**Product:** a small unmanned underwater glider for coastal surveys. It has wings and no propeller, and travels by sinking and rising in a sawtooth path.

**Who needs it, and why**
- University marine labs and coastal survey groups. They need weeks of water data without paying for a ship.
- They work from small boats and service the glider in a plain workshop, often far from home.

**Goals**
- Dive to 200 m and come back, over and over, without a crew.
- Carry 4 kg of sensors, including the water probe.
- Make at least 0.3 m/s forward through the water.
- Work for two weeks on one set of batteries.
- Fix its position and report by satellite and radio at the surface.
- Come up by itself if its computer or main supply fails.

**Limits**
- Length at most 2.4 m and span at most 1.2 m, ready to dive.
- Mass at most 60 kg, for two people or a small davit.
- Electrical system of 15 V nominal, to suit the labs' bench supplies.
- Batteries must travel as ordinary air freight, without dangerous-goods papers.

**Loads and environment**
- Seawater, sand and sun; sealed to IP68 at 200 m.
- Lifted whole from one point: 520 N.
- A hand under the tail while it is launched: 150 N upward.

**Service**
- Batteries and sensors are exchanged with hand tools, and the hull is closed again by the user.
- Users must be able to correct weight and trim after changing sensors.

**Volume and cost**
- 50 a year.
- A premium instrument. Reliability comes before price, but the start-up cost has to suit 50 a year.

---

## What 200 metres and two weeks ask

- **Pressure:** 1,025 × 9.81 × 200 ≈ 2.0 MPa.
- **Speed:** I take a 26° glide, so 0.3 m/s forward is 0.33 m/s along the path. A swing of 503 cc gives ±251 cc, or ±2.5 N. Along the path that leaves 2.5 × sin 26° = 1.1 N, enough for a drag coefficient up to 0.55 on a 213 mm hull.
- **Energy:** two weeks are 336 h.
- **Handling:** 520 N at the lifting point, 150 N under the tail.

## The choices that size the hull

| Choice | Option | At the brief's limits | Result |
|---|---|---|---|
| Pump, for 503 cc | 60 mm bore | 178 mm stroke, 5.7 kN | cylinder and screw both grow by 99 mm into the battery room |
| | **90 mm** | 79 mm, 12.7 kN | chosen |
| | 120 mm | 44 mm, 22.6 kN | needs 20 N m; the gearbox gives 15 |
| Hull, aluminium | one 1,269 mm tube, 5 mm wall | buckles near 2.7 MPa | little margin for an out-of-round tube |
| | three tubes, 3 mm wall | near 2.0 MPa | fails at working depth |
| | **three tubes, 5 mm wall** | near 7.3 MPa | chosen |
| Cells | lithium | more energy | needs freight papers |
| | **alkaline C** | 240 cells | chosen |

Buckling is estimated as 2.6E(t/D)^2.5 ÷ (L/D − 0.45√(t/D)), with L = 475 mm for the long tubes. Two rings divide the hull. The bay between them holds the sensors, so the joints also serve the user.

## Pushing water out at 20 bar

A piston in the nose moves seawater directly. A rolling diaphragm, 94 on 86 mm, seals it, so no pump seal slides in sandy water.

- **Force:** 2.0 MPa × 6,362 mm² = 12.7 kN.
- **Screw, 20 × 5:** 12,700 × 5 ÷ (2π × 0.9) = 11.2 N m.
- **Motor:** 11.2 ÷ (156 × 0.72) = 0.10 N m, within a 90 W unit. At 3.7 mm/s the stroke takes 21 s.
- **Screw life:** (15.2 ÷ 12.7)³ = 1.7 million turns, at 16 turns a stroke.

The sea can drive a ball screw backwards, so the motor has a latching brake. A thrust bearing takes the force into the endplate. A shoe in a cylinder slot stops the nut turning. A washer and a collar on the screw end the travel, which keeps a stall inside the screw.

## A hull that must weigh nothing in water

Thirty-two slotted steel discs of 124 g sit on two threaded bars in the bay. Their number sets the weight, and their place sets the trim. Three shot bottles do the fine work. The bay tube is 293 mm long for their sake: at 243 mm the hull would displace 1.8 kg less, only 3.9 kg could make room for sensors, and a 4 kg set would leave nothing to trim with.

The forward battery, about 9 kg, slides ±25 mm: 9 × 25 = 225 kg mm. With the centre of gravity an estimated 4.2 mm low, holding 26° takes 54 × 4.2 × tan 26° = 111 kg mm. The water taken into the nose, 0.26 kg about 0.7 m ahead of the centre of gravity, gives some 180 kg mm by itself, and the pack corrects the angle. Moving the pack uphill takes 9 × 9.81 × sin 26° = 39 N, plus about 20 N of friction. The motor's 0.25 N m through a Tr10 × 2 screw at 31% gives 240 N, and that screw locks itself. The aft battery turns ±10° by hand to level the roll.

## Wings and a tail that can be grabbed

The wings are flat 4 mm blades, swept 45°. Their rails bolt to the two rings, so the bay tube has no holes.

The lifting bar bolts to both rings too, over the top of the bay. A cleat on the front ring would sit 0.14 m ahead of the centre of gravity: the glider would hang tail-low, and a sling could slide off the open horn and drop it. The bar has five closed eyes of 14 mm, 20 mm apart, round the estimated centre of gravity 0.85 m from the nose. A shackle goes through the one that hangs the glider level. The glider weighs 54.2 × 9.81 = 532 N, which at the middle eye bends the bar with 532 × 306 ÷ 4 = 40,700 N mm, or 45 MPa beside the hole.

The antennas need height, so a fin stands on a 19 mm boom with a 4 mm wall. With 150 N at the far end of its shoe, the boom sees 150 × 537 ÷ 598 = 135 MPa where it leaves its foot, about half of yield. The boom is outside the pressure hull: a potted feed-through in the aft cap ends the hull there.

The rudder has a 14 mm tiller and a pushrod with 400 mm between its pivots. The steering motor's clutch slips at 0.8 N m, so the rod, which runs at 25° to the tiller's plane, bears 0.8 ÷ (0.014 × cos 25°) = 63 N, or 71 N with the rudder at its stop. A 4 mm rod buckles at 150 N. At depth the sea pushes the 7.9 mm steering shaft in with 99 N, which a washer and clip keep off the motor.

## Getting up and being heard

A 1.3 litre bladder under the tail shell fills with hull air at the surface and tips the tail up.

For emergencies a spring ejects a 0.46 kg steel weight once current has corroded a wire. In water that frees 0.40 kg, against 0.27 kg of water if the piston is stuck fully back. The computer or a watchdog fires it, and so does a failure of the 5 V supply, for which one cell string is kept apart.

## Supply and leads

Ten cells in series make 15 V, in 24 strings. Without the reserve they hold 230 × 8 Ah × 1.2 V = 2.2 kWh, or 6.6 W for 336 h. A 200 m dive costs the pump about 12,700 × 0.079 ÷ 0.5 = 2 kJ and lasts 2,700 s at 0.3 m/s, so it averages under 1 W.

The harness crosses the bay in clips. Loops let a hull joint stand open while its plugs are mated. Antenna leads run inside the boom, and the wet leads leave through bulkhead connectors.

## Pieces for fifty a year

| Family | Material | Process | What it asks of the shape |
|---|---|---|---|
| Hull tubes | 6061-T6 | seamless tube, ends machined | short seal lands at the ends only |
| Caps, rings, most pump pieces | 6061-T6 | turned, then milled | round bodies, drilled mostly along the axis |
| Wing rails, lifting bar, boom foot | 6061-T6 | milled from bar | open outlines, round bores |
| Trays, spine | 5052-H32 | laser-cut, bent where needed | one gauge per piece, open flanges |
| Guides, skids, most bushes | acetal | turned, milled | plain rings and blocks |
| Battery end plates | ABS | milled | deep round seats |
| Nose dome | ABS | vacuum-formed | no undercut |
| Tail shell; bladder | HDPE; PVC | rotationally moulded | even wall, closed ends opened later |
| Fin, rudder, steering bracket | resin | printed | antenna ways built into the fin |
| Wings | phenolic laminate | routed | flat, with bevelled edges |
| Rods, levers, drop weight | stainless 316 | cut, milled, turned | standard threads |

Moulds are kept to pieces that need a hollow seamless form. Motors, screws, bearings, diaphragm, cells, radios, sensors, connectors and seals are bought.

## Closing it, and opening it again

1. Build pump and pitch drive on the front cap, and add the nose.
2. Slide on the forward tube, insert its battery and tighten two screws.
3. Add the bay, then the aft battery.
4. Slide the aft cap with its electronics into its tube, mate the plugs and close the joint.
5. Draw everything together with one 8 mm tie rod, pump out some air and fit the plug.
6. Fit strut, steering unit, bladder, weight release, tail shell and wings.

To reach the tie rod the user must take off tail shell, weight release and strut: at least 14 screws. That is the price of a clean tail.

## Verdicts

| Target | Verdict |
|---|---|
| 200 m, IP68 | the tubes hold by calculation: 7.3 MPa against 2.0, and if 1 mm out of round 2.0 × 104 ÷ 5 × (1 + 0.6 ÷ 0.73) = 76 MPa of 240; the caps' stress is still to be calculated; caps and seals (two O-rings a joint, squeezed 21%) to be tested |
| 4 kg payload | met by weight: discs 4.0 kg, bottles 0.7 and the probe set 0.3 make 5.0, which leaves 1.0 for trim; to be tested |
| 0.3 m/s | to be tested |
| Two weeks | to be tested; electronics must average under 5.6 W, and less in cold water, which saps the cells; a power budget has to be drawn up |
| Position and reports | to be tested afloat |
| Comes up after a failure | open: the weight is enough in even water, with 0.13 kg to spare, but a larger leak defeats it, and so does coastal surface water 130 g ÷ 53 l = 2.5 g/l lighter; the weight must grow; the release is to be tested |
| Length, span | met: 2.15 m of 2.4, 1.003 m of 1.2 |
| Mass | met: 54 kg of 60 |
| 15 V | met with fresh cells; 10 V when spent, which slows the pump |
| Air freight | met: alkaline cells are exempt under IATA provision A123 if packed against short circuit |
| Lift of 520 N | met by the bar and its screws, also for the 532 N that the glider weighs: 45 MPa of 240 in the lifting bar, and at an end eye 532 × 193 ÷ 306 ÷ 2 = 168 N on a foot screw, 8 MPa; the tie rod's preload, which keeps the joints shut, is yet to be set |
| 150 N under the tail | met: 135 MPa of 240 in the boom; each lower screw of its foot bears 150 × 582 ÷ 54 = 1.6 kN, 184 MPa, against 450 once class A4-70 is specified |
| Hand tools | met for whole packs, with the 14 screws above; new sticks must be soldered to their pack's board |
| Weight and trim set by the user | met: with 4 kg of sensors 1.0 kg of discs and shot is left to move. Just 0.1 kg of shot taken from nose to tail, 1.3 m apart, shifts 130 kg mm, which makes up for 4 kg that sit 32 mm too far forward |
| 50 a year, premium | processes fit; not costed: price and start-up cost must be known before release |
| Seawater, sand and sun | not shown: sand in the diaphragm's roll is to be tested, and the outer plastics need UV-stable grades |

Other trade-offs:
- The weight discs sit above the hull's axis, which leaves the centre of gravity only 4.2 mm low; steadiness in roll is to be tested.
- An acetal disc lies in the pump's thrust path, and its screws may need retightening. This stays open: work out its creep, or make its clamped middle of metal.
- At its current limit the motor can push 15.7 kN, just above the screw's dynamic rating; the maker's static rating must cover it.
- Stainless screws in aluminium rely on anodising and a zinc anode. The boom is drawn bare and must be anodised; the anode's contact with each hull piece needs working out.

design.py (build123d, millimetres) builds the pieces and their assembly, and ends with product, the parts list, where each made piece names the folder of its shop programs. Its other words: bodies: what moves as one, the first standing still; joins: how the copies of a body hold; joints: a tree, each at 0 in the pose drawn; holds_by: the pair that keeps a setting, or hand, or load; stops: copies that meet at the end of a range; loops: pins that close a linkage; couples: gears, screws, belts and cables; cables: drawn only; order: each copy with the way it comes from, and how far; show: about six seconds of the product at work; slings: cloth or cord fast to two bodies; yearly: how many are made in a year; spec: the ratings, loads, sizes and flows of such a product; drives: what moves each axis; tools: tool points with their payload; balances: it walks, flies, swims or balances; unit: two parts of one bought reducer or screw. Part 1 of 5:

FILE: design.py
import math
from itertools import chain, combinations
from typing import NamedTuple

from build123d import *

# Places count in the hull's frame: x runs aft from the nose tip, y to starboard, and z up from the hull's axis.
# Round pieces are built along their own z. In the hull their x points to starboard and their y up.


class Arc(NamedTuple):
    """A point of a profile, reached on an arc that turns left if the radius is positive."""
    r: float
    z: float
    radius: float


class Bore(NamedTuple):
    """A hole from its mouth. kind: drill, flat (flat-bottomed), ream or tap; a blind hole's depth is that of its fit or thread; sink: across its countersink."""
    at: tuple
    way: tuple
    d: float
    depth: float
    kind: str = "drill"
    through: bool = False
    fine: float = 0
    sink: float = 0

    @property
    def pitch(self):
        return self.fine or COARSE[self.d]

    @property
    def pilot(self):
        """Diameter and depth of the drill that goes before a tap or a reamer."""
        d, beyond = (round(self.d - self.pitch, 2), 2 * self.pitch) if self.kind == "tap" else (round(self.d - (0.15 if self.d <= 13 else 0.25), 2), 1)
        return d, self.depth + (0 if self.through else beyond)


def sin(degrees):
    return math.sin(math.radians(degrees))


def cos(degrees):
    return math.cos(math.radians(degrees))


def polar(r, degrees):
    return r * cos(degrees), r * sin(degrees)


def circle_of(r, count, first=0):
    return [polar(r, first + 360 * k / count) for k in range(count)]


def fan_of(r, count, step):
    """Points on an arc, evenly to both sides of the keel."""
    return [polar(r, KEEL + step * (k - (count - 1) / 2)) for k in range(count)]


def both_sides(*points):
    return [(side * a, b) for a, b in points for side in (-1, 1)]


def holes(points, z, way, d, depth, kind="drill", through=False, fine=0, sink=0):
    """Like holes along z, with their mouths at that height."""
    return [Bore((x, y, z), (0, 0, way), d, depth, kind, through, fine, sink) for x, y in points]


def radial(angles, r, z, d, depth, kind="drill", through=False):
    """Like holes toward the z axis, with their mouths at that radius."""
    return [Bore((*polar(r, a), z), (*polar(-1, a), 0), d, depth, kind, through) for a in angles]


# Standards
UP, DOWN, CENTRE = 1, -1, [(0, 0)]
STARBOARD, TOP, PORT, KEEL = 0, 90, 180, 270  # angles round the hull
COARSE = {2.5: 0.45, 3: 0.5, 4: 0.7, 5: 0.8, 6: 1, 8: 1.25}  # ISO 261 pitches
CLEAR = {2.5: 2.9, 3: 3.4, 4: 4.5, 5: 5.5, 6: 6.6, 8: 9}  # ISO 273 clearance holes
CAP_HEAD = {2.5: (4.5, 2), 3: (5.5, 2.5), 4: (7, 3), 5: (8.5, 4), 6: (10, 5)}  # ISO 4762: head, key
BUTTON_HEAD = {3: (5.7, 1.65, 2), 4: (7.6, 2.2, 2.5), 5: (9.5, 2.75, 3)}  # ISO 7380: head, height, key
PAN_HEAD = {3: (5.6, 2.4), 4: (8, 3.1)}  # ISO 7045: head, height
HEX_NUT = {4: (7, 3.2), 5: (8, 4.7), 6: (10, 5.2), 8: (13, 6.8)}  # ISO 4032: across flats, height
NYLON_INSERT_H = 1.8  # ISO 10511, on top of the hexagon
SUNK_HEAD_M8 = (17.92, 5)  # ISO 10642: head, key
CELL_D, CELL_L = 26.2, 49.5  # IEC LR14, the C cell: with its welded tab it is 48.8 to 50.2 long
LEAD_IN = 0.5
EDGE_BREAK = 0.4  # on cut edges that a hand meets
GLAND_THREAD, GLAND_L = (10, 1), 10  # M10 x 1 ports of the bulkhead connectors
POT_THREAD = (8, 1)  # M8 x 1 nose of the linear potentiometers
STANDOFF_H, BOARD_T = 6, 1.6
CLINCH_D, CLINCH_H = 4.2, 8  # self-clinching M3 standoffs, from the underside of their tray
GROMMET_LIP, GROMMET_WALL = 1.5, 1.5
P_CLIP, P_CLIP_REACH, P_CLIP_LEGS = (10, 1.2, 4.4), 8, 2.6  # width, band and hole; from loop to screw; both legs
HARNESS_CLIP, LEAD_CLIP = 8, 5  # across their loops

# Hull
HULL_R = 106.5
NOSE_L, LONG_TUBE_L, BAY_TUBE_L, BAND = 225, 475, 293, 13
TUBE_WALL, LAND_R, LAND_L = 5, 103, 19  # the ground seal lands clean up in a tube that is 1 out of round
MOUTH_L, MOUTH_ANGLE, RAMP_ANGLE = 3.5, 20, 30  # ISO 3601-2 lead-in for the O-rings, and the ramp from land to bore
SPIGOT_R, SPIGOT_BORE_R, SPIGOT_L = LAND_R - 0.1, 96.5, 18
HULL_O_RING = (196.44, 3.53)  # AS568-265, stretched 2%
GROOVE_R, GROOVE_W, GROOVE_STEPS = 100.2, 4.6, (6.3, 12.9)  # from the shoulder
KEY_PIN, KEY_PIN_BACK, KEY_PIN_SINK, KEY_NOTCH = (3, 6), 0.3, 0.5, (3.1, 1.4)  # a pin in each shoulder at the keel lines up nose, wings and fin
PRY_ANGLES, PRY_D, PRY_W = (60, 120, 240, 300), 12, 2.5  # slots for the blades that lever a joint open
FRONT_BAND_X = NOSE_L + LONG_TUBE_L
BAY_X = FRONT_BAND_X + BAND
AFT_BAND_X = BAY_X + BAY_TUBE_L
AFT_TUBE_X = AFT_BAND_X + BAND
TAIL_BAND_X = AFT_TUBE_X + LONG_TUBE_L
COWL_X = TAIL_BAND_X + BAND


def key_pin_hole(shoulder, way):
    """way: from the shoulder into the band."""
    return radial([KEEL], HULL_R, shoulder + way * KEY_PIN_BACK, KEY_PIN[0], KEY_PIN[1] + KEY_PIN_SINK, "ream")


def pry_slots(shoulder, way):
    return holes([polar(SPIGOT_R + 0.2 + PRY_D / 2, angle) for angle in PRY_ANGLES], shoulder, way, PRY_D, PRY_W, "flat")


# Nose dome: a tip radius and a flank arc, which runs on in the front cap's arc
DOME_L, DOME_R, DOME_TIP_R = 105, 89, 46
DOME_WALL, DOME_LAP, SEA_PORT_D = 3, 12, 12
DOME_RIM = DOME_L - 0.2
CAP_ARC_R = ((NOSE_L - DOME_L) ** 2 + (HULL_R - DOME_R) ** 2) / (2 * (HULL_R - DOME_R))
DOME_SLOPE = math.degrees(math.asin((NOSE_L - DOME_L) / CAP_ARC_R))
FLANK_R = ((DOME_L - DOME_TIP_R) ** 2 + DOME_R ** 2 - DOME_TIP_R ** 2) / (2 * (DOME_R * cos(DOME_SLOPE) - (DOME_L - DOME_TIP_R) * sin(DOME_SLOPE) - DOME_TIP_R))
FLANK_CENTRE = (DOME_R - FLANK_R * cos(DOME_SLOPE), DOME_L + FLANK_R * sin(DOME_SLOPE))


def flank(x, inset=0):
    """The dome's radius at a station, so far inside its skin."""
    return FLANK_CENTRE[0] + math.sqrt((FLANK_R - inset) ** 2 - (FLANK_CENTRE[1] - x) ** 2)


def dome_holes(inset, origin, d, depth, kind, through=False):
    """The dome's four screws stand square to its skin, halfway along the lap."""
    lean = math.degrees(math.asin((FLANK_CENTRE[1] - DOME_L + DOME_LAP / 2) / FLANK_R))
    r, z = FLANK_CENTRE[0] + (FLANK_R - inset) * cos(lean), FLANK_CENTRE[1] - (FLANK_R - inset) * sin(lean)
    return [Bore((*polar(r, a), z - origin), (*polar(-cos(lean), a), sin(lean)), d, depth, kind, through) for a in range(45, 360, 90)]


DOME_HOLES = dome_holes(0, 0, CLEAR[3], DOME_WALL + 1, "drill", True)
SEA_PORT = holes(CENTRE, 0, UP, SEA_PORT_D, 2 * DOME_WALL, through=True)
DOME_VENTS = radial([TOP, KEEL], flank(DOME_L - DOME_LAP - 3) + 1, DOME_L - DOME_LAP - 3, 3, 2 * DOME_WALL, through=True)  # air out, and water on deck

PUMP_BORE_R, PISTON_R, STROKE, WORKING_STROKE, DIAPHRAGM_T = 47, 43, 84, 79, 0.8
CLAMPED_T = 0.65  # the diaphragm's rim and crown, squeezed
CYLINDER_X, CYLINDER_L, CYLINDER_R = 117, 207, 56
CYLINDER_FLANGE_R, CYLINDER_FLANGE_T, BEAD_R = 70, 8, 54.5
PISTON_X, PISTON_L, PISTON_NECK_R, SKIRT_L, CROWN_T = 121, 132, 29, 50, 12
GUIDE_T, GUIDE_SLOT_W, GUIDE_SEAT_R, GUIDE_SHOE_H = 12, 10, 43, 12  # the shoe in its slot takes the nut's torque
RETAINER_R, RETAINER_T, RETAINER_BOSS_R, RETAINER_BEAD_R = 40, 3.5, 4.5, 11  # its boss seats on the piston and its bead seals
BALL_SCREW_D, BALL_SCREW_LEAD, STOP_WASHER_R, STOP_WASHER_T = 20, 5, 16, 6
BALL_NUT_D, BALL_NUT_L, BALL_FLANGE = 36, 41, (58, 44, 10)  # DIN 69051 nut: flange, across flats, thickness
JOURNAL_D, JOURNAL_L, DRIVE_END_D, DRIVE_END_L = 15, 35, 12, 18
COLLAR_D, COLLAR_L = 26, 4  # it backs the thrust bearing and stops the nut, so that a stall stays within the screw
THRUST_H, BEARING_D, BEARING_W = 12, 32, 9  # 51202 and 6002
BALL_D, BALL_COUNT, RACE_R = 6.35, 10, (JOURNAL_D + BEARING_D) / 4  # of the 51202
ENDPLATE_L, ENDPLATE_SPIGOT, ENDPLATE_T, ENDPLATE_BOSS_R = 28, 3, 12, 42
ENDPLATE_RECESS = (30, 3.5)  # radius and depth, for the heads of the nut's screws
COUPLING_R, COUPLING_L, KEY = 12, 36, (4, 14)  # DIN 6885 keys
MOTOR_PLATE_X, PLATE_T, FRAME_R, ANCHOR_X = 390, 10, 41, 625
GEARBOX_D, GEARBOX_L, GEARBOX_BOSS_D, GEAR_RATIO = 42, 70, 28, 156
PUMP_MOTOR_D, PUMP_MOTOR_L, BRAKE_D, BRAKE_L = 35, 71, 32, 30
FRAME_TUBE, STUD_L, STUD_DEPTH = (10, 1.5), 315, 15
TUBE_SEAT = 3  # the frame's tubes stand so deep in each plate, which lines up gearbox, screw and carriage
GUIDE_X = PISTON_X + PISTON_L
ENDPLATE_X = CYLINDER_X + CYLINDER_L - ENDPLATE_SPIGOT
ENDPLATE_END = ENDPLATE_X + ENDPLATE_L
SCREW_END_X = GUIDE_X + GUIDE_T - BALL_NUT_L - STROKE // 2  # the nut meets the stop washer here
BALL_THREAD_L = ENDPLATE_X - SCREW_END_X
COUPLING_X = ENDPLATE_X + JOURNAL_L + 1
GEARBOX_X = MOTOR_PLATE_X + PLATE_T
CYLINDER_BOLTS, ENDPLATE_BOLTS = circle_of(63, 8, 22.5), circle_of(51.5, 8, 22.5)
NUT_BOLTS = [polar(23.5, a) for a in (0, 45, 135, 180, 225, 315)]
STUDS, GEARBOX_BOLTS = both_sides((23, 23), (23, -23)), circle_of(17.5, 4)
PUMP_POT_AT, FRONT_GLAND_AT, WIRE_WAYS = (0, -33), (0, 63), both_sides((32, 0))
PUMP_POT_L, PUMP_ROD_L, PITCH_POT_L, PITCH_ROD_L, POT_D = 108, 150, 75, 128, 13


def tube_seats(z, way):
    return holes(STUDS, z, way, FRAME_TUBE[0] + 0.1, TUBE_SEAT, "flat")


# Front cap and port cover
CAP_X = DOME_L - DOME_LAP
CAP_SHOULDER = NOSE_L - CAP_X
CAP_FLOOR = CYLINDER_X - CAP_X + 1
CAP_RECESS = [(SPIGOT_BORE_R, 128), (100.5, 118), (100.5, 102), (SPIGOT_BORE_R, 68)]  # it follows the skin
COVER_X, COVER_R, COVER_T = 66, 54.5, 8
COVER_L = CAP_X + 1 - COVER_X
COVER_BOLTS, ALTIMETER_BOLTS, PINGER_AT = circle_of(51, 4, 45), both_sides((26, -19), (26, -37)), (0, 28)
GLIDE_ANGLE, ALTIMETER_T = 26, 4
ALTIMETER_HOLES = holes(ALTIMETER_BOLTS, -ALTIMETER_T, UP, CLEAR[4], ALTIMETER_T, through=True)
LEAK_SENSOR, FRONT_LEAK_AT, AFT_LEAK_AT = (16, 8, 4), (0, -75.5), (0, -82)
SEAT_INSET = DOME_WALL + 0.05
FRONT_CAP = [(flank(CAP_X, SEAT_INSET), 0, LEAD_IN), Arc(flank(DOME_L, SEAT_INSET), DOME_LAP, FLANK_R - SEAT_INSET), (DOME_R, DOME_LAP),
             Arc(HULL_R, CAP_SHOULDER, CAP_ARC_R), (SPIGOT_R, CAP_SHOULDER), (SPIGOT_R, CAP_SHOULDER + SPIGOT_L, 1),
             (SPIGOT_BORE_R, CAP_SHOULDER + SPIGOT_L, 1), *CAP_RECESS, (87.5, CAP_FLOOR), (CYLINDER_FLANGE_R + 0.1, CAP_FLOOR),
             (CYLINDER_FLANGE_R + 0.1, CAP_FLOOR - 1), (PUMP_BORE_R, CAP_FLOOR - 1, LEAD_IN), (PUMP_BORE_R, 1, LEAD_IN), (COVER_R + 0.1, 1), (COVER_R + 0.1, 0)]
FRONT_CAP_GROOVES = [(CAP_SHOULDER + step, GROOVE_R, GROOVE_W) for step in GROOVE_STEPS]
CAP_CYLINDER_TAPS = holes(CYLINDER_BOLTS, CAP_FLOOR - 1, DOWN, 6, 14, "tap")
CAP_COVER_TAPS = holes(COVER_BOLTS, 1, UP, 3, 8, "tap")
CAP_GLAND_TAP = holes([FRONT_GLAND_AT], 0, UP, GLAND_THREAD[0], CAP_FLOOR - 1, "tap", True, GLAND_THREAD[1])
CAP_DOME_TAPS = dome_holes(SEAT_INSET, CAP_X, 3, 8, "tap")
CAP_KEY_HOLE, CAP_PRY_SLOTS = key_pin_hole(CAP_SHOULDER, DOWN), pry_slots(CAP_SHOULDER, DOWN)
PORT_COVER = [(SEA_PORT_D / 2, 0), (COVER_R, 0, LEAD_IN), (COVER_R, COVER_L, LEAD_IN), (PUMP_BORE_R, COVER_L, LEAD_IN), (PUMP_BORE_R, COVER_T), (SEA_PORT_D / 2, COVER_T)]
COVER_HOLES = holes(COVER_BOLTS, 0, UP, CLEAR[3], COVER_L, through=True)
COVER_TAPS = holes(ALTIMETER_BOLTS, 0, UP, 4, COVER_T, "tap", True) + holes([PINGER_AT], 0, UP, 4, COVER_T, "tap", True)

# Pump pieces
CYLINDER = [(CYLINDER_FLANGE_R, 0, LEAD_IN), (CYLINDER_FLANGE_R, CYLINDER_FLANGE_T, LEAD_IN), (CYLINDER_R, CYLINDER_FLANGE_T), (CYLINDER_R, CYLINDER_L, LEAD_IN),
            (PUMP_BORE_R, CYLINDER_L, LEAD_IN), (PUMP_BORE_R, CLAMPED_T + 1.5), Arc(PUMP_BORE_R + 1.5, CLAMPED_T, 1.5), (BEAD_R, CLAMPED_T), (BEAD_R, 0)]
CYLINDER_WAISTS = [(28.5, 51, 25), (88, 51, 66)]  # middle, root radius, width: they keep the nose light
GUIDE_SLOT_Z, GUIDE_SLOT_L = GUIDE_X + GUIDE_T / 2 - CYLINDER_X, STROKE + GUIDE_T + 2
SOUNDER_Z, SOUNDER_FLAT, SOUNDER_STEP, SOUNDER_BOX = 156, 55, 24, (56, 36, 14)  # the altimeter's electronics on the port side
CYLINDER_HOLES = holes(CYLINDER_BOLTS, CYLINDER_FLANGE_T, DOWN, CLEAR[6], CYLINDER_FLANGE_T, through=True)
CYLINDER_WIRE_HOLE = holes([FRONT_GLAND_AT], CYLINDER_FLANGE_T, DOWN, 9, CYLINDER_FLANGE_T, through=True)
CYLINDER_END_TAPS = holes(ENDPLATE_BOLTS, CYLINDER_L, DOWN, 5, 14.5, "tap")
CYLINDER_SIDE_TAPS = [hole for step in (-SOUNDER_STEP, SOUNDER_STEP) for hole in radial([PORT], SOUNDER_FLAT, SOUNDER_Z + step, 3, 5, "tap")]
BOTTLE_ANGLES, BOTTLE_R, BOTTLE, BOTTLE_CAP = (TOP - 50, TOP + 50), 73, (26.6, 130), (20, 10)
BOTTLE_X, BOTTLE_STOP_X, BOTTLE_STOP_H = CYLINDER_X + CYLINDER_FLANGE_T + 0.2, 268.2, 15  # they lie between the flange and a post each
SHOT_BOTTLE_G, TAIL_BOTTLE_G = 270, 200  # each takes 300 of shot; in nose and tail they set what a weight disc is too coarse for
CLIP_XS, CLIP_W, CLIP_T, CLIP_BASE = (165, 245), 10, 0.6, 9  # the bottles' spring clips
CYLINDER_CLIP_TAPS = [hole for x in CLIP_XS for hole in radial(BOTTLE_ANGLES, CYLINDER_R, x - CYLINDER_X, 3, 6.2, "tap")]
CYLINDER_STOP_TAPS = radial(BOTTLE_ANGLES, CYLINDER_R, BOTTLE_STOP_X - CYLINDER_X, 3, CYLINDER_R - PUMP_BORE_R, "tap", True)
LEAD_CLIP_X, LEAD_CLIP_ANGLES = 298, (TOP - 22, TOP + 22)  # these hold the leads clear of the moving battery
CYLINDER_LEAD_TAPS = radial(LEAD_CLIP_ANGLES, CYLINDER_R, LEAD_CLIP_X - CYLINDER_X, 4, CYLINDER_R - PUMP_BORE_R, "tap", True)
PISTON_SEAT_Z = PISTON_L - BALL_NUT_L + GUIDE_T - 1
PISTON_BORE_R, PISTON_WAIST = 17.5, (87, 22, 40)
PISTON = [(0, 0), (PISTON_R - 2, 0), Arc(PISTON_R, 2, 2), (PISTON_R, SKIRT_L), (PISTON_NECK_R, SKIRT_L + 14), (PISTON_NECK_R, PISTON_L, LEAD_IN),
          (BALL_NUT_D / 2 + 0.03, PISTON_L, LEAD_IN), (BALL_NUT_D / 2 + 0.03, PISTON_SEAT_Z), (PISTON_BORE_R, PISTON_SEAT_Z), (PISTON_BORE_R, CROWN_T), (0, CROWN_T)]
PISTON_CROWN_TAP = holes(CENTRE, 0, UP, 5, 8, "tap")
PISTON_NUT_TAPS = holes(NUT_BOLTS, PISTON_L, DOWN, 6, 14.5, "tap")
RETAINER_L = RETAINER_T + DIAPHRAGM_T
RETAINER = [(CLEAR[5] / 2, 0), (RETAINER_R, 0, LEAD_IN), (RETAINER_R, RETAINER_T, LEAD_IN), (RETAINER_BEAD_R + 1, RETAINER_T), (RETAINER_BEAD_R, RETAINER_L - CLAMPED_T),
            (RETAINER_BOSS_R, RETAINER_L - CLAMPED_T), (RETAINER_BOSS_R, RETAINER_L), (CLEAR[5] / 2, RETAINER_L)]
STOP_WASHER = [(STOP_WASHER_R, 0, LEAD_IN), (STOP_WASHER_R, STOP_WASHER_T, LEAD_IN), (SUNK_HEAD_M8[0] / 2, STOP_WASHER_T), (CLEAR[8] / 2, STOP_WASHER_T - (SUNK_HEAD_M8[0] - CLEAR[8]) / 2), (CLEAR[8] / 2, 0)]
STOP_SCREW_TAP = holes(CENTRE, -BALL_THREAD_L, UP, 8, 16, "tap")


def bush(outer, inner, length, edge=LEAD_IN):
    """The profile of a plain ring with all four edges broken."""
    return [(outer, 0, edge), (outer, length, edge), (inner, length, edge), (inner, 0, edge)]


GUIDE_DISC = bush(PUMP_BORE_R - 0.2, BALL_NUT_D / 2 + 0.03, GUIDE_T)
GUIDE_HOLES = holes(NUT_BOLTS, GUIDE_T, DOWN, CLEAR[6], GUIDE_T, through=True)
BALL_NUT_HOLES = holes(NUT_BOLTS, BALL_FLANGE[2], DOWN, CLEAR[6], BALL_FLANGE[2], through=True)
GUIDE_POT_TAP = holes([PUMP_POT_AT], GUIDE_T, DOWN, 4, GUIDE_T, "tap", True)
GUIDE_SHOE_TAP = radial([TOP], GUIDE_SEAT_R, GUIDE_T / 2, 4, 9.5, "tap")
GUIDE_SHOE_HOLE = holes(CENTRE, GUIDE_SHOE_H, DOWN, CLEAR[4], GUIDE_SHOE_H, through=True)
ENDPLATE_RIM = ENDPLATE_SPIGOT + ENDPLATE_T
BEARING_SEAT_R = BEARING_D / 2 - 0.01  # an N7 seat
ENDPLATE = [(PUMP_BORE_R - 0.03, 0, LEAD_IN), (PUMP_BORE_R - 0.03, ENDPLATE_SPIGOT), (CYLINDER_R, ENDPLATE_SPIGOT, LEAD_IN), (CYLINDER_R, ENDPLATE_RIM, LEAD_IN),
            (ENDPLATE_BOSS_R, ENDPLATE_RIM), (ENDPLATE_BOSS_R, ENDPLATE_L, LEAD_IN), (BEARING_SEAT_R, ENDPLATE_L, LEAD_IN), (BEARING_SEAT_R, ENDPLATE_L - BEARING_W),
            (11.5, ENDPLATE_L - BEARING_W), (11.5, THRUST_H), (BEARING_D / 2 + 0.25, THRUST_H), (BEARING_D / 2 + 0.25, ENDPLATE_RECESS[1], LEAD_IN), ENDPLATE_RECESS, (ENDPLATE_RECESS[0], 0, LEAD_IN)]
ENDPLATE_HOLES = holes(ENDPLATE_BOLTS, ENDPLATE_RIM, DOWN, CLEAR[5], ENDPLATE_RIM, through=True)
ENDPLATE_SEATS = tube_seats(ENDPLATE_L, DOWN)
ENDPLATE_TAPS = holes(STUDS, ENDPLATE_L - TUBE_SEAT, DOWN, 6, STUD_DEPTH - TUBE_SEAT + 1.5, "tap") + holes([PUMP_POT_AT], ENDPLATE_L, DOWN, POT_THREAD[0], ENDPLATE_L, "tap", True, POT_THREAD[1])
COUPLING = [(DRIVE_END_D / 2, 0, LEAD_IN), (COUPLING_R, 0, LEAD_IN), (COUPLING_R, COUPLING_L, LEAD_IN), (DRIVE_END_D / 2, COUPLING_L, LEAD_IN)]
KEYWAY_TO = 7.8
COUPLING_TAPS = [hole for z in (8, 26) for hole in radial([PORT], COUPLING_R, z, 4, COUPLING_R - DRIVE_END_D / 2 + 0.5, "tap", True)]

# Pitch drive
PITCH_TRAVEL, LEAD_SCREW_D, LEAD, LEAD_THREAD_L = 50, 10, 2, 142
PITCH_AT, PITCH_POT_AT, TOWER = (0, 72), (28, 57), (36, 92)  # the motor plate's tower: half width, height
SMALL_MOTOR_D, SMALL_MOTOR_BOSS, SMALL_SHAFT_D, SMALL_SHAFT_L = 22, (12, 2), 4, 14
PITCH_MOTOR_L, STEERING_MOTOR_L = 54, 66
PITCH_BEARING = (8, 24, 8)  # 628
CUP_R, CUP_L, CUP_FLOOR = 18, 26, 3
CARRIAGE_L, CARRIAGE_HALF, CARRIAGE_LOW, CARRIAGE_HIGH = 32, 34, 14, 89
STOP_TUBE = (13, 1.4)  # sleeves on the upper frame tubes end the travel
LEAD_NUT = (16, 20, 32, 4)  # body and its length, flange and its thickness
PACK_X, PACK_PLATE_T, PITCH_CELLS = 369, 6, 5
# Each stick has a sponge ring at one end. Squeezed by a third it presses with 17 N, and it still presses a stick of eight cells that is 5.6 short
STICK_PAD, PAD_L, PAD_FITTED_L = (26, 9), 25, 16.5
CUP_X = MOTOR_PLATE_X - CUP_L
PACK_L = PITCH_CELLS * CELL_L + PAD_FITTED_L + 2 * PACK_PLATE_T
MID_PLATE_X = PACK_X + (PACK_L - PACK_PLATE_T) / 2
CARRIAGE_X = MID_PLATE_X - CARRIAGE_L
FRONT_STOP_END, AFT_STOP_X = CARRIAGE_X - PITCH_TRAVEL / 2, MID_PLATE_X + PITCH_TRAVEL / 2
PITCH_MOTOR_BOLTS, CUP_BOLTS, LEAD_NUT_BOLTS = circle_of(8.5, 2), circle_of(14.8, 2), circle_of(12, 2)
PACK_BOLTS = both_sides((24, 78))


def about(centre, points):
    return [(centre[0] + x, centre[1] + y) for x, y in points]


MOTOR_PLATE_SEATS = holes([PITCH_AT], 0, UP, PITCH_BEARING[1], PITCH_BEARING[2], "flat") + holes(CENTRE, 0, UP, GEARBOX_BOSS_D, PLATE_T, "flat", True)
GEARBOX_HOLES = holes(GEARBOX_BOLTS, 0, UP, CLEAR[4], PLATE_T, through=True)
SPACER_SEATS, RAIL_SEATS, ANCHOR_SEATS = tube_seats(0, UP), tube_seats(PLATE_T, DOWN), tube_seats(0, UP)
SPACER_L = MOTOR_PLATE_X - ENDPLATE_END + 2 * TUBE_SEAT
MOTOR_SPACER = [(FRAME_TUBE[0] / 2, 0, 0.3), (FRAME_TUBE[0] / 2, SPACER_L, 0.3), (FRAME_TUBE[0] / 2 - FRAME_TUBE[1], SPACER_L), (FRAME_TUBE[0] / 2 - FRAME_TUBE[1], 0)]
CUP_HOLES = holes(about(PITCH_AT, CUP_BOLTS), PLATE_T, DOWN, CLEAR[3], PLATE_T, through=True)
MOTOR_PLATE_HOLES = (holes(STUDS, 0, UP, 6.2, PLATE_T, through=True) + holes(WIRE_WAYS, 0, UP, 12, PLATE_T, through=True) + holes([PITCH_AT], 0, UP, 20, PLATE_T, through=True)
                     + holes([PUMP_POT_AT], 0, UP, POT_D + 0.5, PLATE_T, through=True) + holes([PITCH_POT_AT], 0, UP, POT_THREAD[0], PLATE_T, "tap", True, POT_THREAD[1]))
PUMP_SOCKET, POWER_SOCKET, MAIN_SOCKET = 22, 14, 32  # barrels of the circular connectors, threaded with a pitch of 1
PLUG_L, SOCKET_BACK = 36, 16.5
PUMP_SOCKET_AT, ANCHOR_POWER_AT, ANCHOR_PACK_AT = (0, -22), (0, 22), (25, 0)
ANCHOR_PLATE = [(0, 0), (FRAME_R, 0, LEAD_IN), (FRAME_R, PLATE_T, LEAD_IN), (0, PLATE_T)]
ANCHOR_HOLES = (holes(STUDS, PLATE_T, DOWN, 6.2, PLATE_T, through=True)
                + holes([PUMP_SOCKET_AT], PLATE_T, DOWN, PUMP_SOCKET, PLATE_T, "tap", True, 1) + holes([ANCHOR_POWER_AT, ANCHOR_PACK_AT], PLATE_T, DOWN, POWER_SOCKET, PLATE_T, "tap", True, 1))
ANCHOR_ROD_TAP = holes(CENTRE, PLATE_T, DOWN, 8, PLATE_T, "tap", True, sink=11)
MOTOR_CUP = [(SMALL_MOTOR_BOSS[0] / 2 + 0.05, 0), (CUP_R, 0, LEAD_IN), (CUP_R, CUP_L, LEAD_IN), (11, CUP_L), (11, CUP_FLOOR), (SMALL_MOTOR_BOSS[0] / 2 + 0.05, CUP_FLOOR)]
CUP_MOTOR_HOLES = holes(PITCH_MOTOR_BOLTS, CUP_FLOOR, DOWN, CLEAR[2.5], CUP_FLOOR, through=True)
CUP_TAPS = holes(CUP_BOLTS, CUP_L, DOWN, 3, 7, "tap")
PITCH_COUPLING_R, PITCH_COUPLING_L, PITCH_COUPLING_SCREWS = 7, 20, (4, 14.5)
PITCH_COUPLING_X = MOTOR_PLATE_X - PITCH_COUPLING_L
CUP_KEY_HOLES = [hole for z in PITCH_COUPLING_SCREWS for hole in radial([TOP], CUP_R, CUP_L - PITCH_COUPLING_L + z, 4, 8, through=True)]
PITCH_COUPLING = [(0, 0), (PITCH_COUPLING_R, 0, LEAD_IN), (PITCH_COUPLING_R, PITCH_COUPLING_L, 1.2), (0, PITCH_COUPLING_L)]
PITCH_COUPLING_BORES = holes(CENTRE, PITCH_COUPLING_L, DOWN, PITCH_BEARING[0], 10.5, "ream") + holes(CENTRE, 0, UP, SMALL_SHAFT_D, 10, "ream", True)
PITCH_COUPLING_TAPS = radial([TOP], PITCH_COUPLING_R, PITCH_COUPLING_SCREWS[0], 3, 5.7, "tap", True) + radial([TOP], PITCH_COUPLING_R, PITCH_COUPLING_SCREWS[1], 3, 3.4, "tap", True)
LEAD_NUT_HOLES = holes(LEAD_NUT_BOLTS, -LEAD_NUT[3], UP, CLEAR[3], LEAD_NUT[3], through=True)
LEAD_SCREW_DIMPLE = radial([TOP], PITCH_BEARING[0] / 2, PITCH_COUPLING_SCREWS[1] - PITCH_COUPLING_L - PITCH_BEARING[2], 3.1, 1, "flat")  # its set screw takes thrust and torque
CARRIAGE_BORES = holes(STUDS[:2], 0, UP, FRAME_TUBE[0] + 0.2, CARRIAGE_L, through=True, sink=FRAME_TUBE[0] + 1.2) + holes([PITCH_AT], 0, UP, LEAD_NUT[0], CARRIAGE_L, "ream", True)
CARRIAGE_FRONT_TAPS = holes(about(PITCH_AT, LEAD_NUT_BOLTS), 0, UP, 3, 9, "tap") + holes([PITCH_POT_AT], 0, UP, 4, 9, "tap")
CARRIAGE_PACK_TAPS = holes(PACK_BOLTS, CARRIAGE_L, DOWN, 5, 15, "tap")

# Batteries: 24 strings of ten cells, in sticks that lie round the pump and along the keel
# In the pitch pack two sticks of five make a string. Aft, a stick of eight does with a pair, and three sleeves hold four pairs each, apart from each other
OUTER_ROW, INNER_ROW, PACK_R, PACK_BORE_R, PACK_GAP = (82, 18.7), (55.5, 27.6), 99, 44, 44  # rows: radius, angle between sticks; the plates clear the raw bore by 2.5
PITCH_STICKS = fan_of(OUTER_ROW[0], 15, OUTER_ROW[1]) + fan_of(INNER_ROW[0], 9, INNER_ROW[1])
AFT_STICKS = fan_of(OUTER_ROW[0], 9, OUTER_ROW[1]) + fan_of(INNER_ROW[0], 6, INNER_ROW[1])
AFT_CELLS, PAIR_STICKS = 8, AFT_STICKS[1:9:3]
FULL_STICKS = [at for at in AFT_STICKS if at not in PAIR_STICKS]
STICK_SEAT_R, STICK_LEAD_WAY_R, SEAT_BRIDGE_W, SEAT_MOUTH_W = CELL_D / 2 + 0.15, 5, 8, 14  # thin walls are cut away, between close seats and toward the bore
END_SEAT_DEPTH, ROLL_SEAT_DEPTH = 24, 4  # the deep seats hold the pads, and their walls stiffen the plates
END_PLATE_T = PACK_PLATE_T + END_SEAT_DEPTH
PACK_STUD_R = 94.3  # the studs lie in the gaps beside the outer sticks
# Four of the pitch pack's six go through the bridge that the carriage drives, in two rows, which also bear the moment of the low cells
PITCH_STUDS = [polar(PACK_STUD_R, KEEL + gap * OUTER_ROW[1]) for gap in (-7.5, -2.5, 2.5, 7.5)] + both_sides((50, 37))
AFT_STUDS = [polar(PACK_STUD_R, KEEL + gap * OUTER_ROW[1]) for gap in (-3.5, -0.5, 0.5, 3.5)]
PACK_SPACER, PACK_SPACER_L = (7, 1.2), (PACK_L - PACK_PLATE_T) / 2 - END_PLATE_T  # the nuts draw the plates hard on to them, which sets the pads' squeeze
AFT_SPACER_L = AFT_CELLS * CELL_L + PAD_FITTED_L - ROLL_SEAT_DEPTH - END_SEAT_DEPTH
SKID_D, SKID_T, SKID_THROW = 14.3, 4, 1  # eccentrics on the two lowest studs, turned until they carry the pack on the hull's bore
SKID = [(0, 0), (SKID_D / 2, 0, 1), (SKID_D / 2, SKID_T, 1), (0, SKID_T)]
SKID_HOLE = holes([(SKID_THROW, 0)], SKID_T, DOWN, 4.1, SKID_T, through=True)
DIODE_BOARD, DIODE_BOARD_AT, DIODE_BOARD_HOLES = (92, 42), (0, -64.5), both_sides((41, 0))
PACK_BOARD_TAPS = holes(about(DIODE_BOARD_AT, DIODE_BOARD_HOLES), 0, UP, 3, PACK_PLATE_T, "tap", True)
PACK_HOLES = holes(PACK_BOLTS, PACK_PLATE_T, DOWN, 8, PACK_PLATE_T, through=True)  # wide, so that the pack settles on its skids before it is screwed tight
MID_STUD_HOLES = holes(PITCH_STUDS, PACK_PLATE_T, DOWN, CLEAR[4], PACK_PLATE_T, through=True)
PACK_WASHER = (5.3, 15, 2)  # DIN 7349
ROLL_PLATE_T, ROLL_RANGE, ROLL_SLOT_R, ROLL_SLOT_ANGLE, AFT_PACK_REACH = 8, 10, 82, 115, 87  # angles from the keel
ROLL_PILOT, ROLL_PILOT_AT, PILOT_SLOT_W = (6, 16), (0, -76), 6.3  # a dowel in a third slot carries the plate while its screws are loose
PITCH_STUD_L, AFT_STUD_L = round(PACK_L + 21), 434
ROLL_BOLTS = [polar(ROLL_SLOT_R, KEEL + side * ROLL_SLOT_ANGLE) for side in (-1, 1)]
ROLL_PLATE_TAPS = holes(AFT_STUDS, ROLL_PLATE_T, DOWN, 4, ROLL_PLATE_T, "tap", True)


def seat_bridges(sticks):
    """The pairs of seats that leave less than 1.5 between them."""
    return [(a, b) for a, b in combinations(sticks, 2) if math.dist(a, b) < 2 * STICK_SEAT_R + 1.5]


def seat_mouths(sticks):
    """From each seat that breaks into the bore, toward the axis."""
    return [(at, (0.7 * at[0], 0.7 * at[1])) for at in sticks if math.hypot(*at) < PACK_BORE_R + STICK_SEAT_R]


def stick_seats(sticks, top, depth):
    return holes(sticks, top, DOWN, 2 * STICK_SEAT_R, depth, "flat")


# Payload bay
RING_L = BAND + 2 * SPIGOT_L
RING_BORE_R, RING_EYE_R, RING_STEP, WEB_T, FLAT_R = 88, 62, 33, 12, 105
# Between its bosses and lugs a ring is milled out, from angle to angle: the wall as far as the spigot's bore, and the web to its rim
FRONT_WALL_WINDOWS, AFT_WALL_WINDOWS, WALL_WINDOW_R, WINDOW_CORNER_R = [(6, 78), (102, 174), (227, 354)], [(6, 78), (102, 174), (186, 354)], SPIGOT_BORE_R - 0.2, 7
FRONT_WEB_WINDOWS, AFT_WEB_WINDOWS, WEB_RIM_R = [(51, 129), (191, 349)], [(51, 129), (191, 262), (278, 349)], 84
FRONT_RING_X, AFT_RING_X = FRONT_BAND_X - SPIGOT_L, AFT_TUBE_X + SPIGOT_L
RING = [(SPIGOT_R, 0, 1), (SPIGOT_R, SPIGOT_L), (HULL_R, SPIGOT_L), (HULL_R, SPIGOT_L + BAND), (SPIGOT_R, SPIGOT_L + BAND), (SPIGOT_R, RING_L, 1),
        (SPIGOT_BORE_R, RING_L, 1), (SPIGOT_BORE_R, RING_STEP), (RING_BORE_R, RING_STEP), (RING_BORE_R, WEB_T), (RING_EYE_R, WEB_T, 1), (RING_EYE_R, 0, 1)]
RING_GROOVES = [(z, GROOVE_R, GROOVE_W) for step in GROOVE_STEPS for z in (SPIGOT_L - step, SPIGOT_L + BAND + step)]
RING_KEY_HOLE, RING_PRY_SLOTS = key_pin_hole(SPIGOT_L, UP), pry_slots(SPIGOT_L, UP)
TIE_BARS, TIE_BAR_W, BOLT_SINK = both_sides((74, 0)), 14, 6
# Slotted discs of 125 g on two threaded bars stand in for the payload and make it neutral. Their number sets the weight; the place where two nuts clamp each stack sets the trim.
# Each bar takes 26, and they come off sideways and out through the front ring
WEIGHT_BARS, WEIGHT_BAR, WEIGHT_DISC, WEIGHT_SLOT_W = both_sides(polar(73, 42)), (8, 350), (44, 12), 8.5
STACK_X, STACK_DISCS = 778, 16
TIE_BAR_L = AFT_RING_X - FRONT_RING_X - 2 * WEB_T
GUARD_R, GUARD_T, GUARD_BOLTS, HARNESS_HOLES = 96, 1.5, both_sides(polar(90, 70)), [((0, 50), 46), ((14, -24), 26)]  # the plugs pass their grommets
PROBE_ANGLE, PROBE_STEM_D, PROBE_FOOT, PROBE_BOLTS = PORT + 35, 8, (34, 5), (-12, 12)
PROBE_D, PROBE_L, PROBE_STAND = 22, 200, 20
PROBE_HOLES = holes([(0, y) for y in PROBE_BOLTS], PROBE_FOOT[1], DOWN, CLEAR[4], PROBE_FOOT[1], through=True)
DESICCANT_AT, DESICCANT = (790, -2), (60, 26, 10)
# The lifting bar has a foot on each ring's band, and between them a rib with a row of eyes, clear of the tubes
LIFT_SPAN, LIFT_FOOT, LIFT_FOOT_STEPS = AFT_BAND_X - FRONT_BAND_X, (35, BAND - 0.6, 8), (-11.5, 11.5)
LIFT_RIB, LIFT_RELIEF, LIFT_EYE_D, LIFT_EYE_STEPS = (8, 28), 2, 14, (-40, -20, 0, 20, 40)  # rib: thickness and height


def band_holes(angle, offsets, d, depth, kind, through=False, sink=0):
    """Holes square to a flat on a ring's band."""
    return [Bore((FLAT_R * cos(angle) - step * sin(angle), FLAT_R * sin(angle) + step * cos(angle), RING_L / 2), (*polar(-1, angle), 0), d, depth, kind, through, sink=sink) for step in offsets]


RING_BAR_SINKS = holes(TIE_BARS, 0, UP, 20, BOLT_SINK, "flat")
RING_BAR_HOLES = holes(TIE_BARS, BOLT_SINK, UP, CLEAR[8], WEB_T - BOLT_SINK, through=True)
RING_RAIL_TAPS = band_holes(STARBOARD, [0], 5, 11, "tap") + band_holes(PORT, [0], 5, 11, "tap")
FRONT_RING_FLATS, AFT_RING_FLATS = (STARBOARD, TOP, PORT, PROBE_ANGLE), (STARBOARD, TOP, PORT)
FRONT_RING_PORTS = (band_holes(TOP, LIFT_FOOT_STEPS, 6, 10, "tap") + band_holes(PROBE_ANGLE, PROBE_BOLTS, 4, 9, "tap")
                    + band_holes(PROBE_ANGLE, [0], PROBE_STEM_D, FLAT_R - RING_BORE_R + 0.5, "ream", True, sink=PROBE_STEM_D + 2))
WEIGHT_BAR_HOLES, WEIGHT_BAR_TAPS = holes(WEIGHT_BARS, 0, UP, WEIGHT_SLOT_W, WEB_T, through=True), holes(WEIGHT_BARS, 0, UP, WEIGHT_BAR[0], WEB_T, "tap", True)
AFT_RING_TAPS = holes(ROLL_BOLTS, 0, UP, 6, WEB_T, "tap", True) + holes(GUARD_BOLTS, 0, UP, 4, WEB_T, "tap", True) + band_holes(TOP, LIFT_FOOT_STEPS, 6, 10, "tap")
ROLL_PILOT_HOLE = holes([ROLL_PILOT_AT], 0, UP, ROLL_PILOT[0], WEB_T, "ream", True)
SCIENCE_TRAY_X, SCIENCE_TRAY, SHEET_T = 740, (190, 160), 1.5
SCIENCE_BOLTS = [(x, y) for x in (15, 175) for y, _ in TIE_BARS]
TIE_BAR_TAPS = (holes(CENTRE, 0, UP, 8, 16, "tap") + holes(CENTRE, TIE_BAR_L, DOWN, 8, 16, "tap")
                + [Bore((0, TIE_BAR_W / 2, SCIENCE_TRAY_X + x - FRONT_RING_X - WEB_T), (0, -1, 0), 4, TIE_BAR_W, "tap", True) for x, _ in SCIENCE_BOLTS[::2]])
LIFT_FOOT_HOLES = holes([(x, y) for x in (0, LIFT_SPAN) for y in LIFT_FOOT_STEPS], LIFT_FOOT[2], DOWN, CLEAR[6], LIFT_FOOT[2], through=True)
LIFT_EYES = [Bore((LIFT_SPAN / 2 + step, side * LIFT_RIB[0] / 2, LIFT_RELIEF + LIFT_RIB[1] / 2), (0, -side, 0), LIFT_EYE_D, LIFT_RIB[0] / 2, through=True, sink=LIFT_EYE_D + 2)
             for step in LIFT_EYE_STEPS for side in (-1, 1)]  # from both sides, so that both rims are broken

# Wings: flat blades swept 45 degrees, on rails that span the two rings
HALF_SPAN, WING_ROOT_Y = 501.5, 112
WING_T, WING_BEVEL = 4, 1.5
WING_X, TIP_CHORD, ROOT_CHORD, ROOT_TAB = 866, 95, 169, 34
WING_REACH = HALF_SPAN - WING_ROOT_Y
WING_OUTLINE = [(0, 0), (ROOT_CHORD, 0), (ROOT_CHORD, ROOT_TAB), (WING_REACH + TIP_CHORD, WING_REACH), (WING_REACH, WING_REACH)]
WING_BOLTS = [(x, 7) for x in (26, 76, 126, 160)]
RAIL_X, RAIL_L, RAIL_W, RAIL_H, RAIL_PAD = 694, 344, 19, 14, 2
RAIL_Y = FLAT_R + RAIL_PAD
RAIL_PADS = [x + BAND / 2 - RAIL_X for x in (FRONT_BAND_X, AFT_BAND_X)]
WING_HOLES = holes(WING_BOLTS, WING_T / 2, DOWN, CLEAR[4], WING_T, through=True)
RAIL_TAPS = holes([(WING_X + x - RAIL_X, WING_ROOT_Y + y - RAIL_Y) for x, y in WING_BOLTS], RAIL_H / 2, DOWN, 4, RAIL_H, "tap", True)
RAIL_SINK, RAIL_PAD_W, RAIL_END_R = 6, BAND - 0.6, 6
RAIL_SINKS = [Bore((x, RAIL_W, 0), (0, -1, 0), 9.5, RAIL_SINK, "flat") for x in RAIL_PADS]
RAIL_HOLES = [Bore((x, RAIL_W - RAIL_SINK, 0), (0, -1, 0), CLEAR[5], RAIL_W - RAIL_SINK + RAIL_PAD, through=True) for x in RAIL_PADS]

# Cowling: a long arc that ends in a tip radius, slotted along the top for the boom
COWL_L, COWL_ARC_R, COWL_ARC_ANGLE, COWL_TIP_R = 327, 760, 23.5, 52
COWL_WALL, COWL_SLOT, COWL_SLOT_FLOOR, COWL_EYE_D = 3, 48, 20, 26
COWL_BOLTS = both_sides((16.3, 0))
COWL_HOLES = holes(COWL_BOLTS, COWL_L, DOWN, CLEAR[3], COWL_WALL, through=True)
RIM_SCREWS, RIM_SCREW_Z = [TOP + 45 * (k + 0.5) for k in range(8)], 6.5  # they hold the slotted shell round and on its seat while the bladder presses it down with 600 N
COWL_RIM_HOLES = radial(RIM_SCREWS, HULL_R, RIM_SCREW_Z, CLEAR[4], COWL_WALL + 0.5, through=True)
TIP_RING_D = 42  # a steel ring under the screws spreads the bladder's push over the tip
TIP_RING_HOLES = holes(COWL_BOLTS, SHEET_T, DOWN, CLEAR[3], SHEET_T, through=True)

# Aft cap
AFT_CAP_X = TAIL_BAND_X - SPIGOT_L
AFT_CAP_L, AFT_FLOOR, APEX_R, COWL_SEAT_R = 79, 32, 26, 103.2
AFT_POCKET_R, AFT_POCKET_REACH, AFT_POCKET_Z, AFT_BOSS_R = 43, 112, 58, 12  # it lightens the cone, under the spine's foot
COWL_SEAT_Z, SPOT_Z, BOOM_PAD_Z, ROD_SEAT_Z = SPIGOT_L + BAND + 10, 48, 43, 46
AFT_CAP = [(4.5, AFT_FLOOR), (SPIGOT_BORE_R, AFT_FLOOR), (SPIGOT_BORE_R, 0, 1), (SPIGOT_R, 0, 1), (SPIGOT_R, SPIGOT_L), (HULL_R, SPIGOT_L, EDGE_BREAK), (HULL_R, SPIGOT_L + BAND, EDGE_BREAK),
           (COWL_SEAT_R, SPIGOT_L + BAND), (COWL_SEAT_R, COWL_SEAT_Z, 1), (APEX_R, AFT_CAP_L), (4.5, AFT_CAP_L)]
AFT_CAP_GROOVES = [(SPIGOT_L - step, GROOVE_R, GROOVE_W) for step in GROOVE_STEPS]
AFT_FLOOR_X, APEX_X, SPOT_X = AFT_CAP_X + AFT_FLOOR, AFT_CAP_X + AFT_CAP_L, AFT_CAP_X + SPOT_Z
STEERING_GLAND_AT, POWER_GLAND_AT, BURN_GLAND_AT, ANODE_AT = (-58, 36), (58, 36), (68, 4), (-68, 4)
AIR_AT, DEPTH_PORT_AT, RELIEF_AT, SPOT_D = (28, -56), (-48, -48), (56, -34), 26
AFT_GLANDS = [STEERING_GLAND_AT, POWER_GLAND_AT, BURN_GLAND_AT]

BOOM_ROOT_Z, FOOT, FOOT_BOLTS, FOOT_SEAL = 80, (54, 32, 45), both_sides((20, -9), (20, 9)), (14, 2)
SPINE_BOLTS, STRUT_BOLTS = both_sides((16, 32), (16, 48)), circle_of(20, 3, TOP)
VACUUM_THREAD, VACUUM_SEAL, STEM_SEAL = (16, 1.5), (16, 2), (10, 1.5)
AFT_SPOTS = holes([*AFT_GLANDS, ANODE_AT, AIR_AT, DEPTH_PORT_AT, RELIEF_AT], AFT_CAP_L, DOWN, SPOT_D, AFT_CAP_L - SPOT_Z, "flat")
AFT_SEAL_SEATS = holes([AIR_AT], SPOT_Z, DOWN, 14, 1.15, "flat") + holes(CENTRE, AFT_CAP_L, DOWN, 21, 1.55, "flat")
AFT_PORTS = holes([*AFT_GLANDS, AIR_AT, DEPTH_PORT_AT, RELIEF_AT], SPOT_Z, DOWN, GLAND_THREAD[0], SPOT_Z - AFT_FLOOR, "tap", True, GLAND_THREAD[1])
AFT_ROD_BORE = holes(CENTRE, AFT_CAP_L, DOWN, VACUUM_THREAD[0] - VACUUM_THREAD[1], AFT_CAP_L - ROD_SEAT_Z, "flat")
AFT_OUTER_TAPS = (holes(CENTRE, AFT_CAP_L, DOWN, VACUUM_THREAD[0], 13, "tap", fine=VACUUM_THREAD[1]) + holes([ANODE_AT], SPOT_Z, DOWN, 6, 9, "tap")
                  + holes(STRUT_BOLTS, AFT_CAP_L, DOWN, 4, 9, "tap") + holes(about((0, BOOM_ROOT_Z), FOOT_BOLTS), BOOM_PAD_Z, DOWN, 4, 7, "tap"))
FEED_THROUGH, FEED_THROUGH_H = (12, 1, BOOM_PAD_Z - AFT_FLOOR), 14  # thread, pitch and length: the hull ends here, whatever befalls boom and fin
AFT_ANTENNA_TAP = holes([(0, BOOM_ROOT_Z)], AFT_FLOOR, UP, FEED_THROUGH[0], FEED_THROUGH[2], "tap", True, FEED_THROUGH[1])
AFT_SPINE_TAPS = holes(SPINE_BOLTS, AFT_FLOOR, UP, 5, 12, "tap")
AFT_COWL_TAPS = radial(RIM_SCREWS, COWL_SEAT_R, COWL_X - AFT_CAP_X + RIM_SCREW_Z, 4, 8, "tap")
AFT_BOTTLE_Z, AFT_BOTTLE_L = -20, BOTTLE[1] + BOTTLE_CAP[1]  # the tail's bottle lies across the cap's floor, in two clips between two posts
AFT_CLIP_TAPS, AFT_STOP_TAPS = (holes(both_sides((y, AFT_BOTTLE_Z)), AFT_FLOOR, UP, 3, 7, "tap") for y in (52, AFT_BOTTLE_L / 2 + 3))
TIE_ROD_D, TIE_ROD_X, TIE_HEAD_L, TIE_HEAD_THREAD, TIE_HEAD_KEY = 8, 620, 20, 10, (6, 6)
TIE_HEAD_SLOT = (3, 1.5)  # the hull is pumped out through it, under the seated head
TIE_HEAD_X = AFT_CAP_X + ROD_SEAT_Z
TIE_ROD_L, TIE_ROD_THREADS = TIE_HEAD_X + TIE_HEAD_THREAD - TIE_ROD_X, (30, TIE_HEAD_THREAD + 3)
TIE_HEAD = [(0, 0), (7, 0, LEAD_IN), (7, TIE_HEAD_L, LEAD_IN), (0, TIE_HEAD_L)]
TIE_HEAD_HOLES = holes(CENTRE, 0, UP, TIE_ROD_D, TIE_HEAD_THREAD + 1, "tap") + holes(CENTRE, TIE_HEAD_L, DOWN, TIE_HEAD_KEY[0], TIE_HEAD_L - TIE_HEAD_THREAD, through=True)
PLUG_THREAD_L, PLUG_HEAD_L = 11, 5
VACUUM_PLUG = [(0, -PLUG_THREAD_L), (VACUUM_THREAD[0] / 2, -PLUG_THREAD_L, 1), (VACUUM_THREAD[0] / 2, 0), (12, 0), (12, PLUG_HEAD_L, LEAD_IN), (0, PLUG_HEAD_L)]
PLUG_KEY, PLUG_RELIEF = (6, 6), (-2.9, 6.9, 2.5)  # the thread runs out in a groove, under the O-ring's land
PLUG_KEY_HOLE = holes(CENTRE, PLUG_HEAD_L, DOWN, PLUG_KEY[0], PLUG_KEY[1] + 2)

# Chassis: a spine off the aft cap with two slotted trays
SPINE_X, SPINE_Z, SPINE_W, SPINE_T, SPINE_BEND_R, SPINE_FOOT_H = 1102, TIE_BAR_W / 2, 50, 5, 6, 50
LOWER_TRAY_X, LOWER_TRAY, UPPER_TRAY_X, UPPER_TRAY = 1100, (360, 160, 21), 1150, (310, 148, 23)  # length, width, height
LOWER_SLOTS, UPPER_SLOTS = (12, 29, 22, 7), (7, 43, 33, 9)  # count, pitch, length, width
TRAY_BEND_R, POST_H, TAB = 2, 25, (116, 56)  # the tab in front carries the sockets
LOWER_TRAY_Z = SPINE_Z + SPINE_T
UPPER_TRAY_Z = LOWER_TRAY_Z + SHEET_T + POST_H
MAIN_SOCKET_AT, TRAY_POWER_AT = (0, 43), [(44, 27), (-44, 27)]  # for the fore and the aft battery
ELBOW_Z, ELBOW_REACH = 31, 24  # the main plug's lead leaves it to port
POSTS = [(x, y) for x in (1162, 1448) for y in (-62, 62)]
SPINE_TAPS_AT = [(x, y) for x in (1142, 1300, 1450) for y in (-15, 15)]
ROD_GUIDE_XS, ROD_GUIDE = (751, 1118), (12, 40, 18)  # under the science tray and the spine, they lead the tie rod to its thread
BAY_GUIDE_BOLTS, ROD_GUIDE_BOLTS = [[(x, y) for y in (-14, 14)] for x in ROD_GUIDE_XS]
ROD_GUIDE_HOLES = [Bore((y, 0, ROD_GUIDE[0] / 2), (0, -1, 0), 3, 10.5, "tap") for _, y in ROD_GUIDE_BOLTS] + holes([(0, -SPINE_Z)], ROD_GUIDE[0], DOWN, 9, ROD_GUIDE[0], through=True, sink=13)
# Bought modules: middle (x, y) and size; each has two M3 holes in its base, 8 from its ends
MODULES = {"Satellite modem": ((1245, -49), (132, 48, 17)), "GPS receiver": ((1375, -49), (72, 42, 12)), "Radio modem": ((1240, 49), (127, 50, 16)),
           "Beacon": ((1372, 49), (100, 46, 15)), "Attitude sensor": ((1428, 0), (26, 60, 14)), "Air pump": ((1380, 18), (64, 22, 28)),
           "Air valve": ((1400, -16), (40, 18, 22)), "Catalyst": ((1220, -17), (70, 22, 24)), "Probe electronics": ((790, -42), (80, 44, 16))}
LOWER_MODULES, SLUNG_MODULES = ("Satellite modem", "GPS receiver", "Radio modem", "Beacon"), ("Air pump", "Air valve", "Catalyst")
INTERFACE_AT, INTERFACE_BOARD, CONTROLLER_AT, CONTROLLER_BOARD, SCIENCE_AT = (1252, 0), (160, 120), (1372, -15), (64, 90), (885, 0)  # the controller stands to port, which leaves room for fingers at its card
INTERFACE_HOLES = [(x, y) for x in (-75, 0, 75) for y in (-55, 55)]
CONTROLLER_HOLES = both_sides((27, -40), (27, 40))
UPPER_WINDOW_D = 80  # under the interface board, for the leads to the lower deck
# The boards' keyed headers, from each board's middle
INTERFACE_PORTS = {"harness": (-70, -2), "fore battery": (-70, 29), "aft battery": (-70, -31), "satellite": (-66, -45), "radio": (-68, 44), "controller": (66, 0), "attitude": (52, -24), "depth": (70, -30), "leak": (70, -42),
                   "steering": (52, -46), "go plug": (70, 43), "burn wire": (54, 48), "air pump": (20, 14), "air valve": (20, -14), "gps": (31, -7), "beacon": (31, 7)}
CONTROLLER_PORTS, DIODE_PORT = {"bus": (-26, 0), "sensor": (-14, -32)}, (12, 15.5)
STRING_PORTS, STRING_PITCH = [(5.6 * (k - 5.5), -11.5) for k in range(12)], 4.2  # four pads each, for two sticks in series


def module_holes(size):
    length, width, _ = size
    return [(side * (length / 2 - 8), 0) if length > width else (0, side * (width / 2 - 8)) for side in (-1, 1)]


def module_bolts(*names):
    return [point for name in names for point in about(MODULES[name][0], module_holes(MODULES[name][1]))]


def from_edge(x, points):
    return about((-x, 0), points)


SPINE_TAPS = holes(from_edge(SPINE_X, SPINE_TAPS_AT), SPINE_T, DOWN, 4, SPINE_T, "tap", True)
SPINE_L = AFT_FLOOR_X - SPINE_X
SPINE_FOOT_HOLES = [Bore((SPINE_L - SPINE_T, y, z - SPINE_Z), (1, 0, 0), CLEAR[5], SPINE_T, through=True) for y, z in SPINE_BOLTS]
SLUNG_BOLTS = module_bolts(*SLUNG_MODULES) + ROD_GUIDE_BOLTS
DROP_WAYS, DROP_WAY_D = [(1272, -14), (1272, 14)], 10  # for the leads of the air pump and its valve
SPINE_HOLES = holes(from_edge(SPINE_X, SLUNG_BOLTS), SPINE_T, DOWN, CLEAR[3], SPINE_T, through=True)
SPINE_WIRE_HOLES = holes(from_edge(SPINE_X, DROP_WAYS), SPINE_T, DOWN, DROP_WAY_D, SPINE_T, through=True)
LOWER_TRAY_HOLES = (holes(from_edge(LOWER_TRAY_X, SLUNG_BOLTS + module_bolts(*LOWER_MODULES)), SHEET_T, DOWN, CLEAR[3], SHEET_T, through=True)
                    + holes(from_edge(LOWER_TRAY_X, POSTS + SPINE_TAPS_AT), SHEET_T, DOWN, CLEAR[4], SHEET_T, through=True))
LOWER_WIRE_HOLES = holes(from_edge(LOWER_TRAY_X, DROP_WAYS), SHEET_T, DOWN, DROP_WAY_D, SHEET_T, through=True)
